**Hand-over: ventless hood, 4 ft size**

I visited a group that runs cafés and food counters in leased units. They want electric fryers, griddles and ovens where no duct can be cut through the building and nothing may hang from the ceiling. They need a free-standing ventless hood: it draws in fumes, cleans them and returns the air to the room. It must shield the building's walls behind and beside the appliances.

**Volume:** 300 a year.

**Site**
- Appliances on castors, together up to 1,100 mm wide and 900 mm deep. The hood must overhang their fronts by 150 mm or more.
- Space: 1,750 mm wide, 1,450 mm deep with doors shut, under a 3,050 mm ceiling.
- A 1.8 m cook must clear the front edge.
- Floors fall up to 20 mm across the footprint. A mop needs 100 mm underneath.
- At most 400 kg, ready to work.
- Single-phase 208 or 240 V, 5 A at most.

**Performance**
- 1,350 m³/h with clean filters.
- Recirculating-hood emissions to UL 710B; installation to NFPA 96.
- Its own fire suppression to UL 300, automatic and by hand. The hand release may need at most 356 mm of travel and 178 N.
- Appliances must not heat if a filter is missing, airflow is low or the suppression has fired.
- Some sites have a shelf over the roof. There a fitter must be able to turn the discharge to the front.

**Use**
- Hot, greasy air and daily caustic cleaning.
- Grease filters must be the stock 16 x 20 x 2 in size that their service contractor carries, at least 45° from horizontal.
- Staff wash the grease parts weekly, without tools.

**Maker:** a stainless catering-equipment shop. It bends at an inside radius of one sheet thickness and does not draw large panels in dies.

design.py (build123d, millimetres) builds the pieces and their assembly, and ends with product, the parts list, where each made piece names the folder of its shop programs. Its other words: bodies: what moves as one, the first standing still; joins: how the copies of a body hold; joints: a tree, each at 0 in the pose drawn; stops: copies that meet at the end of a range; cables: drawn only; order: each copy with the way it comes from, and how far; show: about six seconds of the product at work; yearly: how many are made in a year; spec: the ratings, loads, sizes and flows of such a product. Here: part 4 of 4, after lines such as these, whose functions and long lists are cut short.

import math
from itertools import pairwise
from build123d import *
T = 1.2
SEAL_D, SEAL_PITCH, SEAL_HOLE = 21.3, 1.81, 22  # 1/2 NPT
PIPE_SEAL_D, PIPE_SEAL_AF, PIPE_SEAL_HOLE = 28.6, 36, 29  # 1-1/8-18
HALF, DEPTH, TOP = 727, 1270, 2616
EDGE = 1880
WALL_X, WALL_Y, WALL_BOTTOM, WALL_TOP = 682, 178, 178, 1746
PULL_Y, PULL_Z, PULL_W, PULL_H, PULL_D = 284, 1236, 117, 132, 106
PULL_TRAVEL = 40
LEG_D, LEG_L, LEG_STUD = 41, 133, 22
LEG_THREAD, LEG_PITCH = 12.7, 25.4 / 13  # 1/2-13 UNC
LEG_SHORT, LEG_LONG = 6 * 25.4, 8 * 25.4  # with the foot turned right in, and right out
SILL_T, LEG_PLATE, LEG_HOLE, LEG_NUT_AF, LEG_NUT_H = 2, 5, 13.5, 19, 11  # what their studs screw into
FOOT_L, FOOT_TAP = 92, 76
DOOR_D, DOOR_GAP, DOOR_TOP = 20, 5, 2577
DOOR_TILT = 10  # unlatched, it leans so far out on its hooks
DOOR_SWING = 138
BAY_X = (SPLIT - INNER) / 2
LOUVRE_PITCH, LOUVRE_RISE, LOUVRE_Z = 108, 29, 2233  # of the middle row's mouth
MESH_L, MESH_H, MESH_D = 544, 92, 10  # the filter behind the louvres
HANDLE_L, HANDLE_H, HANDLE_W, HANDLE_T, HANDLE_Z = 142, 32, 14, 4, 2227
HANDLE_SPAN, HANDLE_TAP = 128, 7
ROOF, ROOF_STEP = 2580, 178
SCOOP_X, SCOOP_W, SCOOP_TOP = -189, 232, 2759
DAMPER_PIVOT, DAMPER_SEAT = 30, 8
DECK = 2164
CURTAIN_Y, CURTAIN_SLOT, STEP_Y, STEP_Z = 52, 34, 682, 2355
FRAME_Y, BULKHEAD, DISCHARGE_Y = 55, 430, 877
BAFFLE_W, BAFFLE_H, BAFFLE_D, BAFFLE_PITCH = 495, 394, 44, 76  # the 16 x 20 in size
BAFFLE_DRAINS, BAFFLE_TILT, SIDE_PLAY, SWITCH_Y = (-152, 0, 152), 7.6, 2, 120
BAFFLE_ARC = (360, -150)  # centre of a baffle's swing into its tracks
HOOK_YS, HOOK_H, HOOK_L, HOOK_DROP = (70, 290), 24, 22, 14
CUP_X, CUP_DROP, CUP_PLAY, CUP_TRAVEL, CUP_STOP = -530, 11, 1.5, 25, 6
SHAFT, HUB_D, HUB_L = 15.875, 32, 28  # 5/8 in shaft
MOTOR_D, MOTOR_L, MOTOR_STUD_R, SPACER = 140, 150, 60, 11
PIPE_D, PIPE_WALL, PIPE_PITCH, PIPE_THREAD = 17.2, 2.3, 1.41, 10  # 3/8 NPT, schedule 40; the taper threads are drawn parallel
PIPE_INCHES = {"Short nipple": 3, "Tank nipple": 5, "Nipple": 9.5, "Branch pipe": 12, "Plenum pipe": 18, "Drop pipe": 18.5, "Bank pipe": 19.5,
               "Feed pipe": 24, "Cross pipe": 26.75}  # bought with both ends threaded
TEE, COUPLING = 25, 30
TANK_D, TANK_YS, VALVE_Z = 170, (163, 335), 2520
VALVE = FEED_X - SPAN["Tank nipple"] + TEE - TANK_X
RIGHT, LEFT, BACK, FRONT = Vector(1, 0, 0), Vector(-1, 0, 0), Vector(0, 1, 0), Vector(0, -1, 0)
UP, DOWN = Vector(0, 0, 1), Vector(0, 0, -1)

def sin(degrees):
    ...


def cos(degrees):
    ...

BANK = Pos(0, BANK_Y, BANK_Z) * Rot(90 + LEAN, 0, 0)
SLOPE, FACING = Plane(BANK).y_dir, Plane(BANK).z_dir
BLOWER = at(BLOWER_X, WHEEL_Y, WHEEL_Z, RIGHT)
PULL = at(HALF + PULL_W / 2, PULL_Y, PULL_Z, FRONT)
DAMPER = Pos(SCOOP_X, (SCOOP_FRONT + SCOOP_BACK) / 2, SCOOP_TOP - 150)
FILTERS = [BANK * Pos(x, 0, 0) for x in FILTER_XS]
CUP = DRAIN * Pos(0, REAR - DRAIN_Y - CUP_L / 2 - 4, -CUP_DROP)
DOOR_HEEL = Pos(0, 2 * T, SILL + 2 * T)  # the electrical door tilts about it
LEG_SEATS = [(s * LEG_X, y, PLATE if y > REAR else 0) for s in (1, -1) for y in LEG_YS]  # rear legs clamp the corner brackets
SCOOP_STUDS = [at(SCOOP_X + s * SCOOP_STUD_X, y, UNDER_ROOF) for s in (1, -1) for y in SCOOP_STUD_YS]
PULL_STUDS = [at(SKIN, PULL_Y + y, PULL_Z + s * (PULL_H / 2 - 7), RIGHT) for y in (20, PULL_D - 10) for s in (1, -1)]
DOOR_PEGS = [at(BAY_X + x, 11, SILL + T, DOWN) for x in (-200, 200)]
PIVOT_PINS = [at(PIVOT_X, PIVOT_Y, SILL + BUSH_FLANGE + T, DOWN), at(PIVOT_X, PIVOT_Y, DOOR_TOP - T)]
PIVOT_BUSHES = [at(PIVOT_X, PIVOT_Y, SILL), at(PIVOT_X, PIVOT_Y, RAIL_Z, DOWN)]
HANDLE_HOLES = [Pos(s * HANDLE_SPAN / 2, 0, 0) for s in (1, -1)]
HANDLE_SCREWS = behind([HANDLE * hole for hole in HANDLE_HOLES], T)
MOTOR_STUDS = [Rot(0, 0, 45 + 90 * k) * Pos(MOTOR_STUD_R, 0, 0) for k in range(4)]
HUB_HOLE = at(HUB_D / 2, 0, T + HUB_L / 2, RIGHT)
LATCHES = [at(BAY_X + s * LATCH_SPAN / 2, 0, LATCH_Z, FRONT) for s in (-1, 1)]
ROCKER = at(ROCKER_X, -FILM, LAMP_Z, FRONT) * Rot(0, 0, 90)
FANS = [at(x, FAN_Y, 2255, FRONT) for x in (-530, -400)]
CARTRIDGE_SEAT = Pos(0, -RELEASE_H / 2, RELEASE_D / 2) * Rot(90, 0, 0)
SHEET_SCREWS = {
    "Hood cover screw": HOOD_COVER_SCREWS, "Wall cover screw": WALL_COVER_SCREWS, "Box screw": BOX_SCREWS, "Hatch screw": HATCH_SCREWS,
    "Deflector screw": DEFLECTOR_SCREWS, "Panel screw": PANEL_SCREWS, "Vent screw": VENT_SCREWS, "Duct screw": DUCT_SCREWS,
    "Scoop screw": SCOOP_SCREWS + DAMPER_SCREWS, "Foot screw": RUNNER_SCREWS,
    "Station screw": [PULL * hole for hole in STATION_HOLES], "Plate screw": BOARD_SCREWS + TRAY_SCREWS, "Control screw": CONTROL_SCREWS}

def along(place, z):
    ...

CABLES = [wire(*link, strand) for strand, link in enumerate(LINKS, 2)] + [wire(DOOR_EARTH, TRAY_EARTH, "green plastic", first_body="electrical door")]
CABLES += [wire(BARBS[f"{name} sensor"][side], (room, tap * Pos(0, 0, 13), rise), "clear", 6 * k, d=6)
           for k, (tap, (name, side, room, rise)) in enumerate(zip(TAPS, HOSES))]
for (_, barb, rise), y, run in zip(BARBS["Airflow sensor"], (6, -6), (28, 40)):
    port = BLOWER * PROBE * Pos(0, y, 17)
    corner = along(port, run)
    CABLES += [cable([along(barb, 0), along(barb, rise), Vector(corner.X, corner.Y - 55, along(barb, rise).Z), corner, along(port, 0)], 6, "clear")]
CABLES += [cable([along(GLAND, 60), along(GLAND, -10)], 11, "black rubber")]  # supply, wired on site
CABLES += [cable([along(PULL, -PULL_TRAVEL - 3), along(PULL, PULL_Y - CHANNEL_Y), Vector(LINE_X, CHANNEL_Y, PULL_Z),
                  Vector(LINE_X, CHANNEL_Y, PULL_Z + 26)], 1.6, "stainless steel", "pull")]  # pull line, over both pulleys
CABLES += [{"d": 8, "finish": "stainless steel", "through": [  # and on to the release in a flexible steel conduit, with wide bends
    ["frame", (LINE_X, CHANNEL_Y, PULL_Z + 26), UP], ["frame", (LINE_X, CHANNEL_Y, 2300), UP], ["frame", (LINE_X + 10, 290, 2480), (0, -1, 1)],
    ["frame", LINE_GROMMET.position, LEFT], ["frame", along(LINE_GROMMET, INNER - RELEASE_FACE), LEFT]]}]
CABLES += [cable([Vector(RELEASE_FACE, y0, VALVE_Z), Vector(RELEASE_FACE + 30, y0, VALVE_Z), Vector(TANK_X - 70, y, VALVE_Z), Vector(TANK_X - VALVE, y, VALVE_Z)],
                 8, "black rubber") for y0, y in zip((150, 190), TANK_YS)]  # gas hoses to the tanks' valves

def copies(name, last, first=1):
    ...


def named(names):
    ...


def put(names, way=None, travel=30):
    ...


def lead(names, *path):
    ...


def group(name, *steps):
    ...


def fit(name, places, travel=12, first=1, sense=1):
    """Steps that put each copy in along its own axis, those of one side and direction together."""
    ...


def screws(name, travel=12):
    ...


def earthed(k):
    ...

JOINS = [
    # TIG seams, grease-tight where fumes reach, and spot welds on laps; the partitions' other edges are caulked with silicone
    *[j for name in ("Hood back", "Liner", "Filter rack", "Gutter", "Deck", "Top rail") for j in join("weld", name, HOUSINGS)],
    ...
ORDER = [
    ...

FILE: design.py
    group("electrical door", put("Electrical door"), put("Door hook-1, Door hook-2", BACK), *fit("Door peg", DOOR_PEGS, 8, sense=-1), *earthed(5),
          *[put(f"Latch barrel-{k}", FRONT) for k in (1, 2)], put("Latch nut-1, Latch nut-2", BACK), put("Latch cam-1, Latch cam-2", BACK), put("Mesh filter", BACK)),
    lead("@electrical door", UP * 16, FRONT * 70), put("Vent panel", FRONT, 60), *screws("Vent screw", 55),

    # The service door goes up into the top rail; the control panel then comes up over both doors' pins
    group("service door", put("Service door"), *fit("Pivot pin", PIVOT_PINS, 10, sense=-1), put("Handle", FRONT),
          *fit("Lock washer", HANDLE_SCREWS), *fit("Handle screw", HANDLE_SCREWS)),
    put("Filter pack", FRONT, 680), put("Pivot bush-2", DOWN), lead("@service door", DOWN * 8, FRONT * 40),
    lead("@panel", DOWN * 8, FRONT * 60), *screws("Panel screw"),
    group("right cover", put("Right wall cover"), *fit("Box stud", PULL_STUDS, sense=-1)),
    put("@right cover", RIGHT), put("Left wall cover", LEFT), *screws("Wall cover screw"),
    put("Right hood cover", RIGHT), put("Left hood cover", LEFT), *screws("Hood cover screw"),
    put("Box cover", LEFT), *screws("Box screw"), put("Hatch", UP), *screws("Hatch screw"),
    group("pull box", put("Pull box"), put("Pull box back", BACK, 110)), put("@pull box", RIGHT), *fit("Box nut", PULL_STUDS),
    lead("Box pulley", RIGHT * 16, DOWN * 90),
    put("Pull station, Pull handle", FRONT, 50), *screws("Station screw"),
    group("scoop", put("Scoop back"), put("Right scoop side", RIGHT), put("Left scoop side", LEFT), put("Scoop front", FRONT),
          put("Scoop flange-1", RIGHT), put("Scoop flange-2", LEFT), put("Damper, Damper blade", UP, 210), *screws("Scoop screw")),
    put("@scoop", UP, 260), *fit("Scoop nut", SCOOP_STUDS, 30),
    *[group(f"cage {k}", put(f"Cage-{k}"), put(f"Pre-filter-{k}", way, BAFFLE_W)) for k, way in ((1, LEFT), (2, RIGHT))],
    *[lead(f"@cage {k}", SLOPE * (HOOK_DROP + 1), FACING * 330) for k in (1, 2)],
    # A baffle goes up into the upper track at a tilt, swings in over the lower lip, and is let down by 20; swing and drop are one arc here
    *[lead(f"Baffle-{k}", (FACING * sin(BAFFLE_TILT) - SLOPE * cos(BAFFLE_TILT)) * 62, FRONT * 150)
      | {"turn": {"at": (BANK * Pos(0, *BAFFLE_ARC)).position, "axis": LEFT, "angle": BAFFLE_TILT}} for k in (1, 2)],
    lead("Grease cup", UP * (CUP_STOP + 1), FRONT * 220),
]

MADE = """Right wall, Left wall, Right wall cover, Left wall cover, Wall channel, Rear panel, Stiffener, Right corner bracket, Left corner bracket,
    Wall head, Wall sill, Leg plate, Deflector, Deflector cap, Pull box, Pull box back, Right housing, Left housing, Right hood cover, Left hood cover, Box cover,
    Hood back, Wireway, Liner, Filter rack, Right cheek, Gutter, Cup rail, Left cheek, Deck, Blower wall, Pack frame, Pack guide, Fan wall, Outlet wall, Tank wall,
    Jamb, Top rail, Left roof, Right roof, Hatch, Control panel, Overlay, Lamp plate, Badge, Vent panel, Electrical door, Service door,
    Component plate, Sensor tray, Right scoop side, Left scoop side, Scoop front, Scoop back, Scoop flange, Right duct side, Left duct side, Duct floor, Scroll, Inlet side,
    Motor side, Blower foot, Inlet ring, Cage, Tank strap, Nozzle well, Divider, Door stop, Door hook, Right housing top, Left housing top, Housing sill, Roof cover, Retainer"""
PIECES = {name: {"folder": name.lower().replace(" ", "_"), "material": "stainless steel 304", "finish": "stainless steel"} for name in map(str.strip, MADE.split(","))}
PIECES["Service door"]["material"] = "stainless steel 430"  # magnetic, for the catches
PIECES["Overlay"] |= {"material": "PC", "finish": "light grey plastic"}
PIECES["Badge"] |= {"material": "zinc", "finish": "chrome"}


def thread(male, d, pitch, start, end):
    return {"male": male, "d": d, "pitch": pitch, "from": start, "to": end}


def pipe_thread(male, start, way):
    return thread(male, PIPE_D, PIPE_PITCH, start, Vector(start) + way * PIPE_THREAD)


def along_z(male, d, pitch, z0, z1):
    return thread(male, d, pitch, (0, 0, z0), (0, 0, z1))


def unit(name, material, finish, grams, *threads):
    return {"bought": name, "material": material, "finish": finish, "grams": grams} | ({"threads": threads} if threads else {})


STEEL, BLACK = ("stainless steel 304", "stainless steel"), ("pa66", "black plastic")
HARD = ("stainless steel 420", "stainless steel")
MOTOR_NAME = "electronically commutated blower motor 208-240 V 550 W, power factor 0.9 or more, set to 1700 rpm, 1800 at most, 140 x 150, 5/8 in shaft, with thermal cut-out"
FAN_NAME, ROCKER_NAME = "mains axial fan 120 x 120 x 38, 230 V 20 W, 160 m3/h, with tabs", "lit rocker switch 42 x 25, 2-pole changeover, 10 A, 250 V"
LATCH_NAME, DAMPER_NAME = "slotted quarter-turn cam latch 19 x 20, cam 52", "fire damper 8 x 9 in, spring-closed, with 100 C fusible link"
LEG_NAME = "adjustable equipment leg 6 to 8 in, 1-5/8 in stainless tube, 1/2-13 stud, hexagon toe, 900 kg"
STATION_NAME, SENSOR_NAME = "remote manual pull station for wet-chemical systems", "differential air pressure switch 250 V 5 A"
# For front discharge, where the grille takes much of the blower's pressure, the two filter sensors are reset to 30 Pa over their clean readings
SETTINGS = {"Pre-filter sensor": "adjustable 50 to 500 Pa, closes over 280 Pa", "Pack sensor": "adjustable 50 to 500 Pa, closes over 420 Pa",
            "Curtain sensor": "two set points, closes under 10 and over 26 Pa", "Airflow sensor": "closes over 25 Pa"}
FASTENERS = dict.fromkeys(SHEET_SCREWS, "TAPPING 4.2x9.5") | dict.fromkeys(("Box stud", "Wireway stud", "Earth stud", "Release stud"), "STUD M4x10")
FASTENERS |= dict.fromkeys(("Box nut", "Wireway nut", "Earth nut", "Motor nut", "Release nut"), "ISO10511 M4") | {
    "Bolt": "ISO4017 M6x16", "Nut": "ISO7040 M6", "Scoop stud": "STUD M5x30", "Scoop nut": "ISO7040 M5", "Door peg": "STUD M4x6", "Strap screw": "ISO7045 M4x8",
    "Cover stud": "STUD M5x12", "Cover nut": "ISO7040 M5", "Handle screw": "ISO7045 M4x8", "Blower screw": "ISO7045 M4x8", "Fan screw": "ISO7045 M4x45", "Wave washer": "DIN137 M4", "Clinch nut": "CLINCH M4",
    "Set screw": "ISO4026 M6x10"}
PIECES |= {name: {"bought": size, "material": (HARD if size.startswith(("STUD", "CLINCH")) else STEEL)[0], "finish": STEEL[1]} for name, size in FASTENERS.items()}
PIECES |= {name: unit(f"pipe nipple 3/8 NPT x {inches} in, schedule 40", *STEEL, round(21.5 * inches), pipe_thread(True, (0, 0, 0), UP),
                      pipe_thread(True, (0, 0, 25.4 * inches), DOWN)) for name, inches in PIPE_INCHES.items()}
PIECES |= {
    "Rivet": unit("stainless blind rivet 3.2 x 6, dome, grip 0.5 to 3", *STEEL, 0.6) | {"set": True},
    "Leg": unit(LEG_NAME, *STEEL, 330, along_z(True, LEG_THREAD, LEG_PITCH, 0, LEG_STUD), along_z(True, LEG_THREAD, LEG_PITCH, 2 - LEG_L, FOOT_L - LEG_SHORT)),
    "Foot": unit(LEG_NAME, *STEEL, 190, along_z(False, LEG_THREAD, LEG_PITCH, FOOT_L - FOOT_TAP, FOOT_L)),
    "Weld nut": unit("hexagon weld nut 1/2-13", *STEEL, 17, along_z(False, LEG_THREAD, LEG_PITCH, 0, LEG_NUT_H)),
    "Handle": unit("bow pull handle 5 in, 128 mm centres, tapped M4", *STEEL, 80,
                   *[thread(False, 4, 0.7, hole.position, along(hole, HANDLE_TAP)) for hole in HANDLE_HOLES]),
    "Blower wheel": unit("single-inlet forward-curved blower wheel 250 x 184, 5/8 in bore, balanced, 1800 rpm at most", "galvanised steel", "zinc steel", 2300,
                         thread(False, 6, 1, HUB_HOLE.position, along(HUB_HOLE, (SHAFT - HUB_D) / 2))),
    "Mesh filter": unit(f"washable aluminium mesh air filter {MESH_L} x {MESH_H} x {MESH_D}", "aluminium", "aluminium", 120),
    "Lock washer": unit("spring lock washer M4, DIN 127 B, 4.1 x 7.6 x 0.9", *STEEL, 0.2),
    "Earth tag": unit("crimp ring terminal M4", "copper", "tinned", 0.4),
    "Motor spacer": unit("round spacer M4 x 11, outside 8", *STEEL, 3),
    "Motor": unit(MOTOR_NAME, "steel", "black paint", 6000, *[thread(True, 4, 0.7, (p * Pos(0, 0, SPACER)).position, (p * Pos(0, 0, SPACER + 9)).position) for p in MOTOR_STUDS]),
    "Motor shaft": unit(MOTOR_NAME, "steel", "steel", 100),
    "Outlet gasket": unit("closed-cell gasket tape, 6 thick", "foam", "black rubber", 10),
    "Pack gasket": unit("self-adhesive hollow D seal 12 x 9, slip-coated, 30 N/m when flattened by 3", "foam", "black rubber", 20),
    "Fan frame": unit(FAN_NAME, "die-cast aluminium", "black paint", 340), "Fan rotor": unit(FAN_NAME, "pa6", "dark grey plastic", 210),
    "Damper": unit(DAMPER_NAME, "galvanised steel", "zinc steel", 1200), "Damper blade": unit(DAMPER_NAME, "galvanised steel", "zinc steel", 350),
    "Baffle": unit("baffle grease filter 16 x 20 x 2 in, UL 1046, with handles", *STEEL, 2400),
    "Grease cup": unit("steam-table pan GN 1/9, 65 deep, seamless", *STEEL, 200),
    "Pre-filter": unit("pleated glass-fibre pre-filter 14 x 20 x 2 in", "glass fibre", "white plastic", 400),
    "Filter pack": unit("HEPA and carbon filter pack 610 x 413 x 135, with front gasket and handle", "galvanised steel", "zinc steel", 9000),
    # A tank is drawn and weighed empty; its agent adds 7.6 kg
    "Tank": unit("wet-chemical agent tank 1.5 US gal, for 5 flow numbers, with valve and 3/8 NPT union", *STEEL, 3300, pipe_thread(False, (VALVE, 0, VALVE_Z - DECK), LEFT)),
    "Release": unit("electric release for wet-chemical systems, 120 V 10 W solenoid, with regulator and 20 A switches", "steel", "red paint", 3000,
                    thread(False, 16, 1.5, along(CARTRIDGE_SEAT, 0), along(CARTRIDGE_SEAT, -12))),
    "Cartridge": unit("nitrogen expellant cartridge 64 x 234", "steel", "grey paint", 1500, along_z(True, 16, 1.5, -12, 0)),
    "Tee": unit("pipe tee 3/8 NPT", *STEEL, 90, *[pipe_thread(False, way * TEE, -way) for way in (RIGHT, LEFT, UP)]),
    "Nozzle": unit("wet-chemical nozzle 3/8 NPT, flow number 2, with swivel and blow-off cap", "brass", "chrome", 90, pipe_thread(True, (0, 0, 0), DOWN)),
    "Bank nozzle": unit("narrow-angle wet-chemical nozzle 3/8 NPT, flow number 1, with swivel and blow-off cap", "brass", "chrome", 90, pipe_thread(True, (0, 0, 0), DOWN)),
    "Pack nozzle": unit("wide-angle wet-chemical nozzle 3/8 NPT, flow number 1, with swivel and blow-off cap", "brass", "chrome", 90, pipe_thread(True, (0, 0, 0), DOWN)),
    "Elbow": unit("pipe elbow 3/8 NPT", *STEEL, 70, *[pipe_thread(False, way * TEE, -way) for way in (RIGHT, UP)]),
    "Coupling": unit("pipe coupling 3/8 NPT", *STEEL, 35, pipe_thread(False, (0, 0, 0), UP), pipe_thread(False, (0, 0, COUPLING), DOWN)),
    "Pipe cap": unit("pipe cap 3/8 NPT", *STEEL, 30, pipe_thread(False, (0, 0, -PIPE_THREAD), UP)),
    "Pipe seal": unit("compression bulkhead seal for 3/8 in pipe, 1-1/8 in body", *STEEL, 110, along_z(True, PIPE_SEAL_D, PIPE_PITCH, -10, 0)),
    "Seal nut": unit("locknut 1-1/8-18", *STEEL, 18, along_z(False, PIPE_SEAL_D, PIPE_PITCH, 0, 5)),
    "Detector socket": unit("weld-on boss 1/2 NPT", *STEEL, 40, along_z(False, SEAL_D, SEAL_PITCH, 0, 12)),
    "Pivot pin": unit("self-clinching pilot pin 5 x 8, knurled ring", *HARD, 1.3), "Pivot bush": unit("snap-in nylon flanged bush for a 5 mm pin", *BLACK, 0.3),
    "Flow probe": unit("snap-in averaging pitot probe, 110 long, with two 5 mm barbs", *BLACK, 12),
    "Cable gland": unit("cable gland 1/2 NPT, cable 7 to 13 mm", "brass", "nickel", 50, along_z(True, SEAL_D, SEAL_PITCH, -10, 0)),
    "Wire gland": unit("cable gland 1/2 NPT, with a seal for four wires", "brass", "nickel", 50, along_z(True, SEAL_D, SEAL_PITCH, -10, 0)),
    "Wall pulley": unit("corner pulley for 1.6 mm wire rope, male 1/2 NPT with flats", "zinc die-cast", "zinc", 130, along_z(True, SEAL_D, SEAL_PITCH, 0, 3 * T + 14)),
    "Box pulley": unit("corner pulley for 1.6 mm wire rope, female 1/2 NPT", "zinc die-cast", "zinc", 160, along_z(False, SEAL_D, SEAL_PITCH, -17, 0)),
    "Heat detector": unit("heat detector 120 V, closes at 107 C (upper) or 135 C (lower), 1/2 NPT", *STEEL, 140, along_z(True, SEAL_D, SEAL_PITCH, -18, 0)),
    "Locknut": unit("conduit locknut 1/2 NPT", *STEEL, 9, along_z(False, SEAL_D, SEAL_PITCH, 0, 4)),
    "Pull station": unit(STATION_NAME, "zinc die-cast", "red paint", 300), "Pull handle": unit(STATION_NAME, "zinc die-cast", "chrome", 120),
    "Latch barrel": unit(LATCH_NAME, "zinc die-cast", "chrome", 25, along_z(True, 19, 1, -DOOR_D + 1, 0)),
    "Latch cam": unit(LATCH_NAME, "zinc die-cast", "chrome", 30), "Latch nut": unit(LATCH_NAME, "steel", "zinc steel", 3, along_z(False, 19, 1, 0, 3)),
    "Rocker housing": unit(ROCKER_NAME, *BLACK, 14), "Rocker": unit(ROCKER_NAME, "pc", "green plastic", 4),
    "Indicator lamp": unit("snap-in LED indicator lamp 16 mm, 240 V 0.5 W", "pc", "red plastic", 10),
    "Floodlight": unit("sealed LED floodlight lamp 12 V 8 W, 700 lm, 60 degrees, snap-in 40 mm", "aluminium", "white plastic", 70),
    "Position switch": unit("snap-in lever switch, IP67, 150 C, 3 A, moulded leads; lever 14 mm out, trips at 10, drawn pressed to 3", "pps", "black plastic", 12),
    "Door switch": unit("snap-in plunger switch 16 mm, long plunger, 250 V 10 A, moulded leads, drawn pressed by 5 mm", *BLACK, 8),
    "Magnetic catch": unit("snap-in magnetic catch 16 mm, 10 N", *BLACK, 10),
    "Grommet": unit("snap-in nylon grommet for a 30 mm hole, bore 26", *BLACK, 3),
    "Pressure tap": unit("snap-in static pressure tap with 5 mm barb", *BLACK, 1),

    "Terminal block": unit("covered terminal block, 8 poles, 300 V 20 A", *BLACK, 120),
    "Fuse block": unit("covered fuse holder, 2 poles, with two time-lag fuses 6.3 A 250 V", *BLACK, 60),
    "Reset relay": unit("relay, 2 poles, coil 208-240 V 2 W", *BLACK, 70),
    "Contactor": unit("contactor, 3 poles, 40 A, coil 208-240 V 6 W", *BLACK, 500),

    "Light transformer": unit("transformer 208/240 V to 12 V, 30 W, with thermal fuse", "steel", "black paint", 600),
    "Fire transformer": unit("transformer 208/240 V to 120 V, 20 W, with thermal fuse", "steel", "black paint", 600),
    "Filter relay": unit("changeover relay, coil 12 V AC 1 W", *BLACK, 70), "Fire relay": unit("end-of-line relay, coil 120 V 0.75 W", *BLACK, 70),
    "Timer": unit("watchdog timer relay 20 s, with control input, 208-240 V 1 W", *BLACK, 70), "Buzzer": unit("buzzer 240 V 2 W", *BLACK, 30),
    **{name: unit(f"{SENSOR_NAME}, {setting}", "pbt", "grey plastic", 90) for name, setting in SETTINGS.items()}}


def joint(name, kind, place, axis, span=None, on="frame", **more):
    return {"name": name, "type": kind, "on": on, "moves": name, "at": place.position, "axis": axis} | ({"range": span} if span else {}) | more


product = {
    "name": "Ventless hood for electric cooking appliances",
    "yearly": 300,
    "pieces": PIECES,
    "bodies": {
        "frame": [], "wheel": named("Blower wheel, Set screw, Motor shaft"),
        "rocker": ["Rocker-1"], "damper": ["Damper blade-1"], "pull": ["Pull handle-1"], "pack": ["Filter pack-1"], "cup": ["Grease cup-1"],
        "service door": named("Service door, Handle") + copies("Handle screw", 2) + copies("Lock washer", 2) + copies("Pivot pin", 2),
        "electrical door": ["Electrical door-1"] + copies("Latch barrel", 2) + copies("Latch nut", 2) + copies("Door peg", 2)
                           + copies("Door hook", 2) + named("Mesh filter, Earth stud-5, Earth tag-5, Earth nut-5"),
        **{f"fan {k}": [f"Fan rotor-{k}"] for k in (1, 2)}, **{f"latch {k}": [f"Latch cam-{k}"] for k in (1, 2)},
        **{f"foot {k}": [f"Foot-{k}"] for k in range(1, 5)}},
    "joins": JOINS,
    "joints": [
        joint("rocker", "hinge", ROCKER * Pos(0, 0, 1), LEFT, [0, 16]),
        joint("wheel", "hinge", BLOWER, LEFT),
        *[joint(f"fan {k}", "hinge", fan, FRONT) for k, fan in enumerate(FANS, 1)],
        joint("damper", "hinge", DAMPER * Pos(0, 0, DAMPER_PIVOT), RIGHT, [0, 90], holds_by="load"),  # its link holds it open; heat melts the link and its spring shuts it
        joint("pull", "slide", PULL, FRONT, [0, PULL_TRAVEL]),
        # The electrical door has no hinge: it stands on two pegs, tilts out on its lower edge until its hooks catch, and lifts off
        joint("electrical door", "hinge", Pos(BAY_X, 0, 0) * DOOR_HEEL, RIGHT, [0, DOOR_TILT], lifts_off=True, holds_by="hand", after={"latch 1": 90, "latch 2": 90}),
        *[joint(f"latch {k}", "hinge", latch, way, [0, 90], "electrical door", holds_by=[f"Latch cam-{k}", f"Latch barrel-{k}"])
          for k, (latch, way) in enumerate(zip(LATCHES, (BACK, FRONT)), 1)],
        joint("service door", "hinge", PIVOT_BUSHES[0], UP, [0, DOOR_SWING]),
        joint("pack", "slide", Pos(ROOF_STEP / 2, FRAME_Y, DECK), FRONT, [0, 660], comes_out=True, after={"service door": 120}),
        joint("cup", "slide", CUP, FRONT, [0, CUP_TRAVEL], lifts_off=True),
        *[joint(f"foot {k}", "screw", Pos(x, y, 0), UP, [360 * (WALL_BOTTOM - under - length) / LEG_PITCH for length in (LEG_LONG, LEG_SHORT)], pitch=LEG_PITCH)
          for k, (x, y, under) in enumerate(LEG_SEATS, 1)]],
    "stops": [{"joint": "electrical door", "at": DOOR_TILT, "between": ["Door hook-1", "Door stop-1"]},
              {"joint": "damper", "at": 90, "between": ["Damper blade-1", "Damper-1"]},
              {"joint": "cup", "at": CUP_TRAVEL, "between": ["Grease cup-1", "Cup rail-1"]}],
    "cables": CABLES,
    "order": ORDER,
    "show": [
        {"move": {"rocker": 16}, "seconds": 0.5}, {"light": True, "seconds": 0.5},
        {"move": {"wheel": 1440, "fan 1": 2160, "fan 2": 2160}, "seconds": 2, "steady": True},
        {"move": {"rocker": 0, "latch 1": 90, "latch 2": 90}, "seconds": 0.5},
        {"move": {"electrical door": DOOR_TILT, "service door": 120}, "seconds": 1}, {"move": {"pack": 450, "cup": CUP_TRAVEL}, "seconds": 1.5}],
    "spec": {
        "size": [2 * HALF + PULL_W, DEPTH + HANDLE_H, SCOOP_TOP], "volts": 240, "watts": 830,
        "flows": [{"of": "air", "bar": 0.006, "in": (FILTERS[0] * Pos(0, BAFFLE_H / 2, -BAFFLE_D - 20)).position,
                   "out": (DAMPER * Pos(0, -50, 60)).position, "open": {"damper": 0}},
                  {"of": "air", "bar": 0.001, "in": (BAY_X, DOOR_D, LOUVRE_Z), "out": (0, CURTAIN_Y - CURTAIN_SLOT / 2, EDGE + 10)}]},  # the air curtain
}
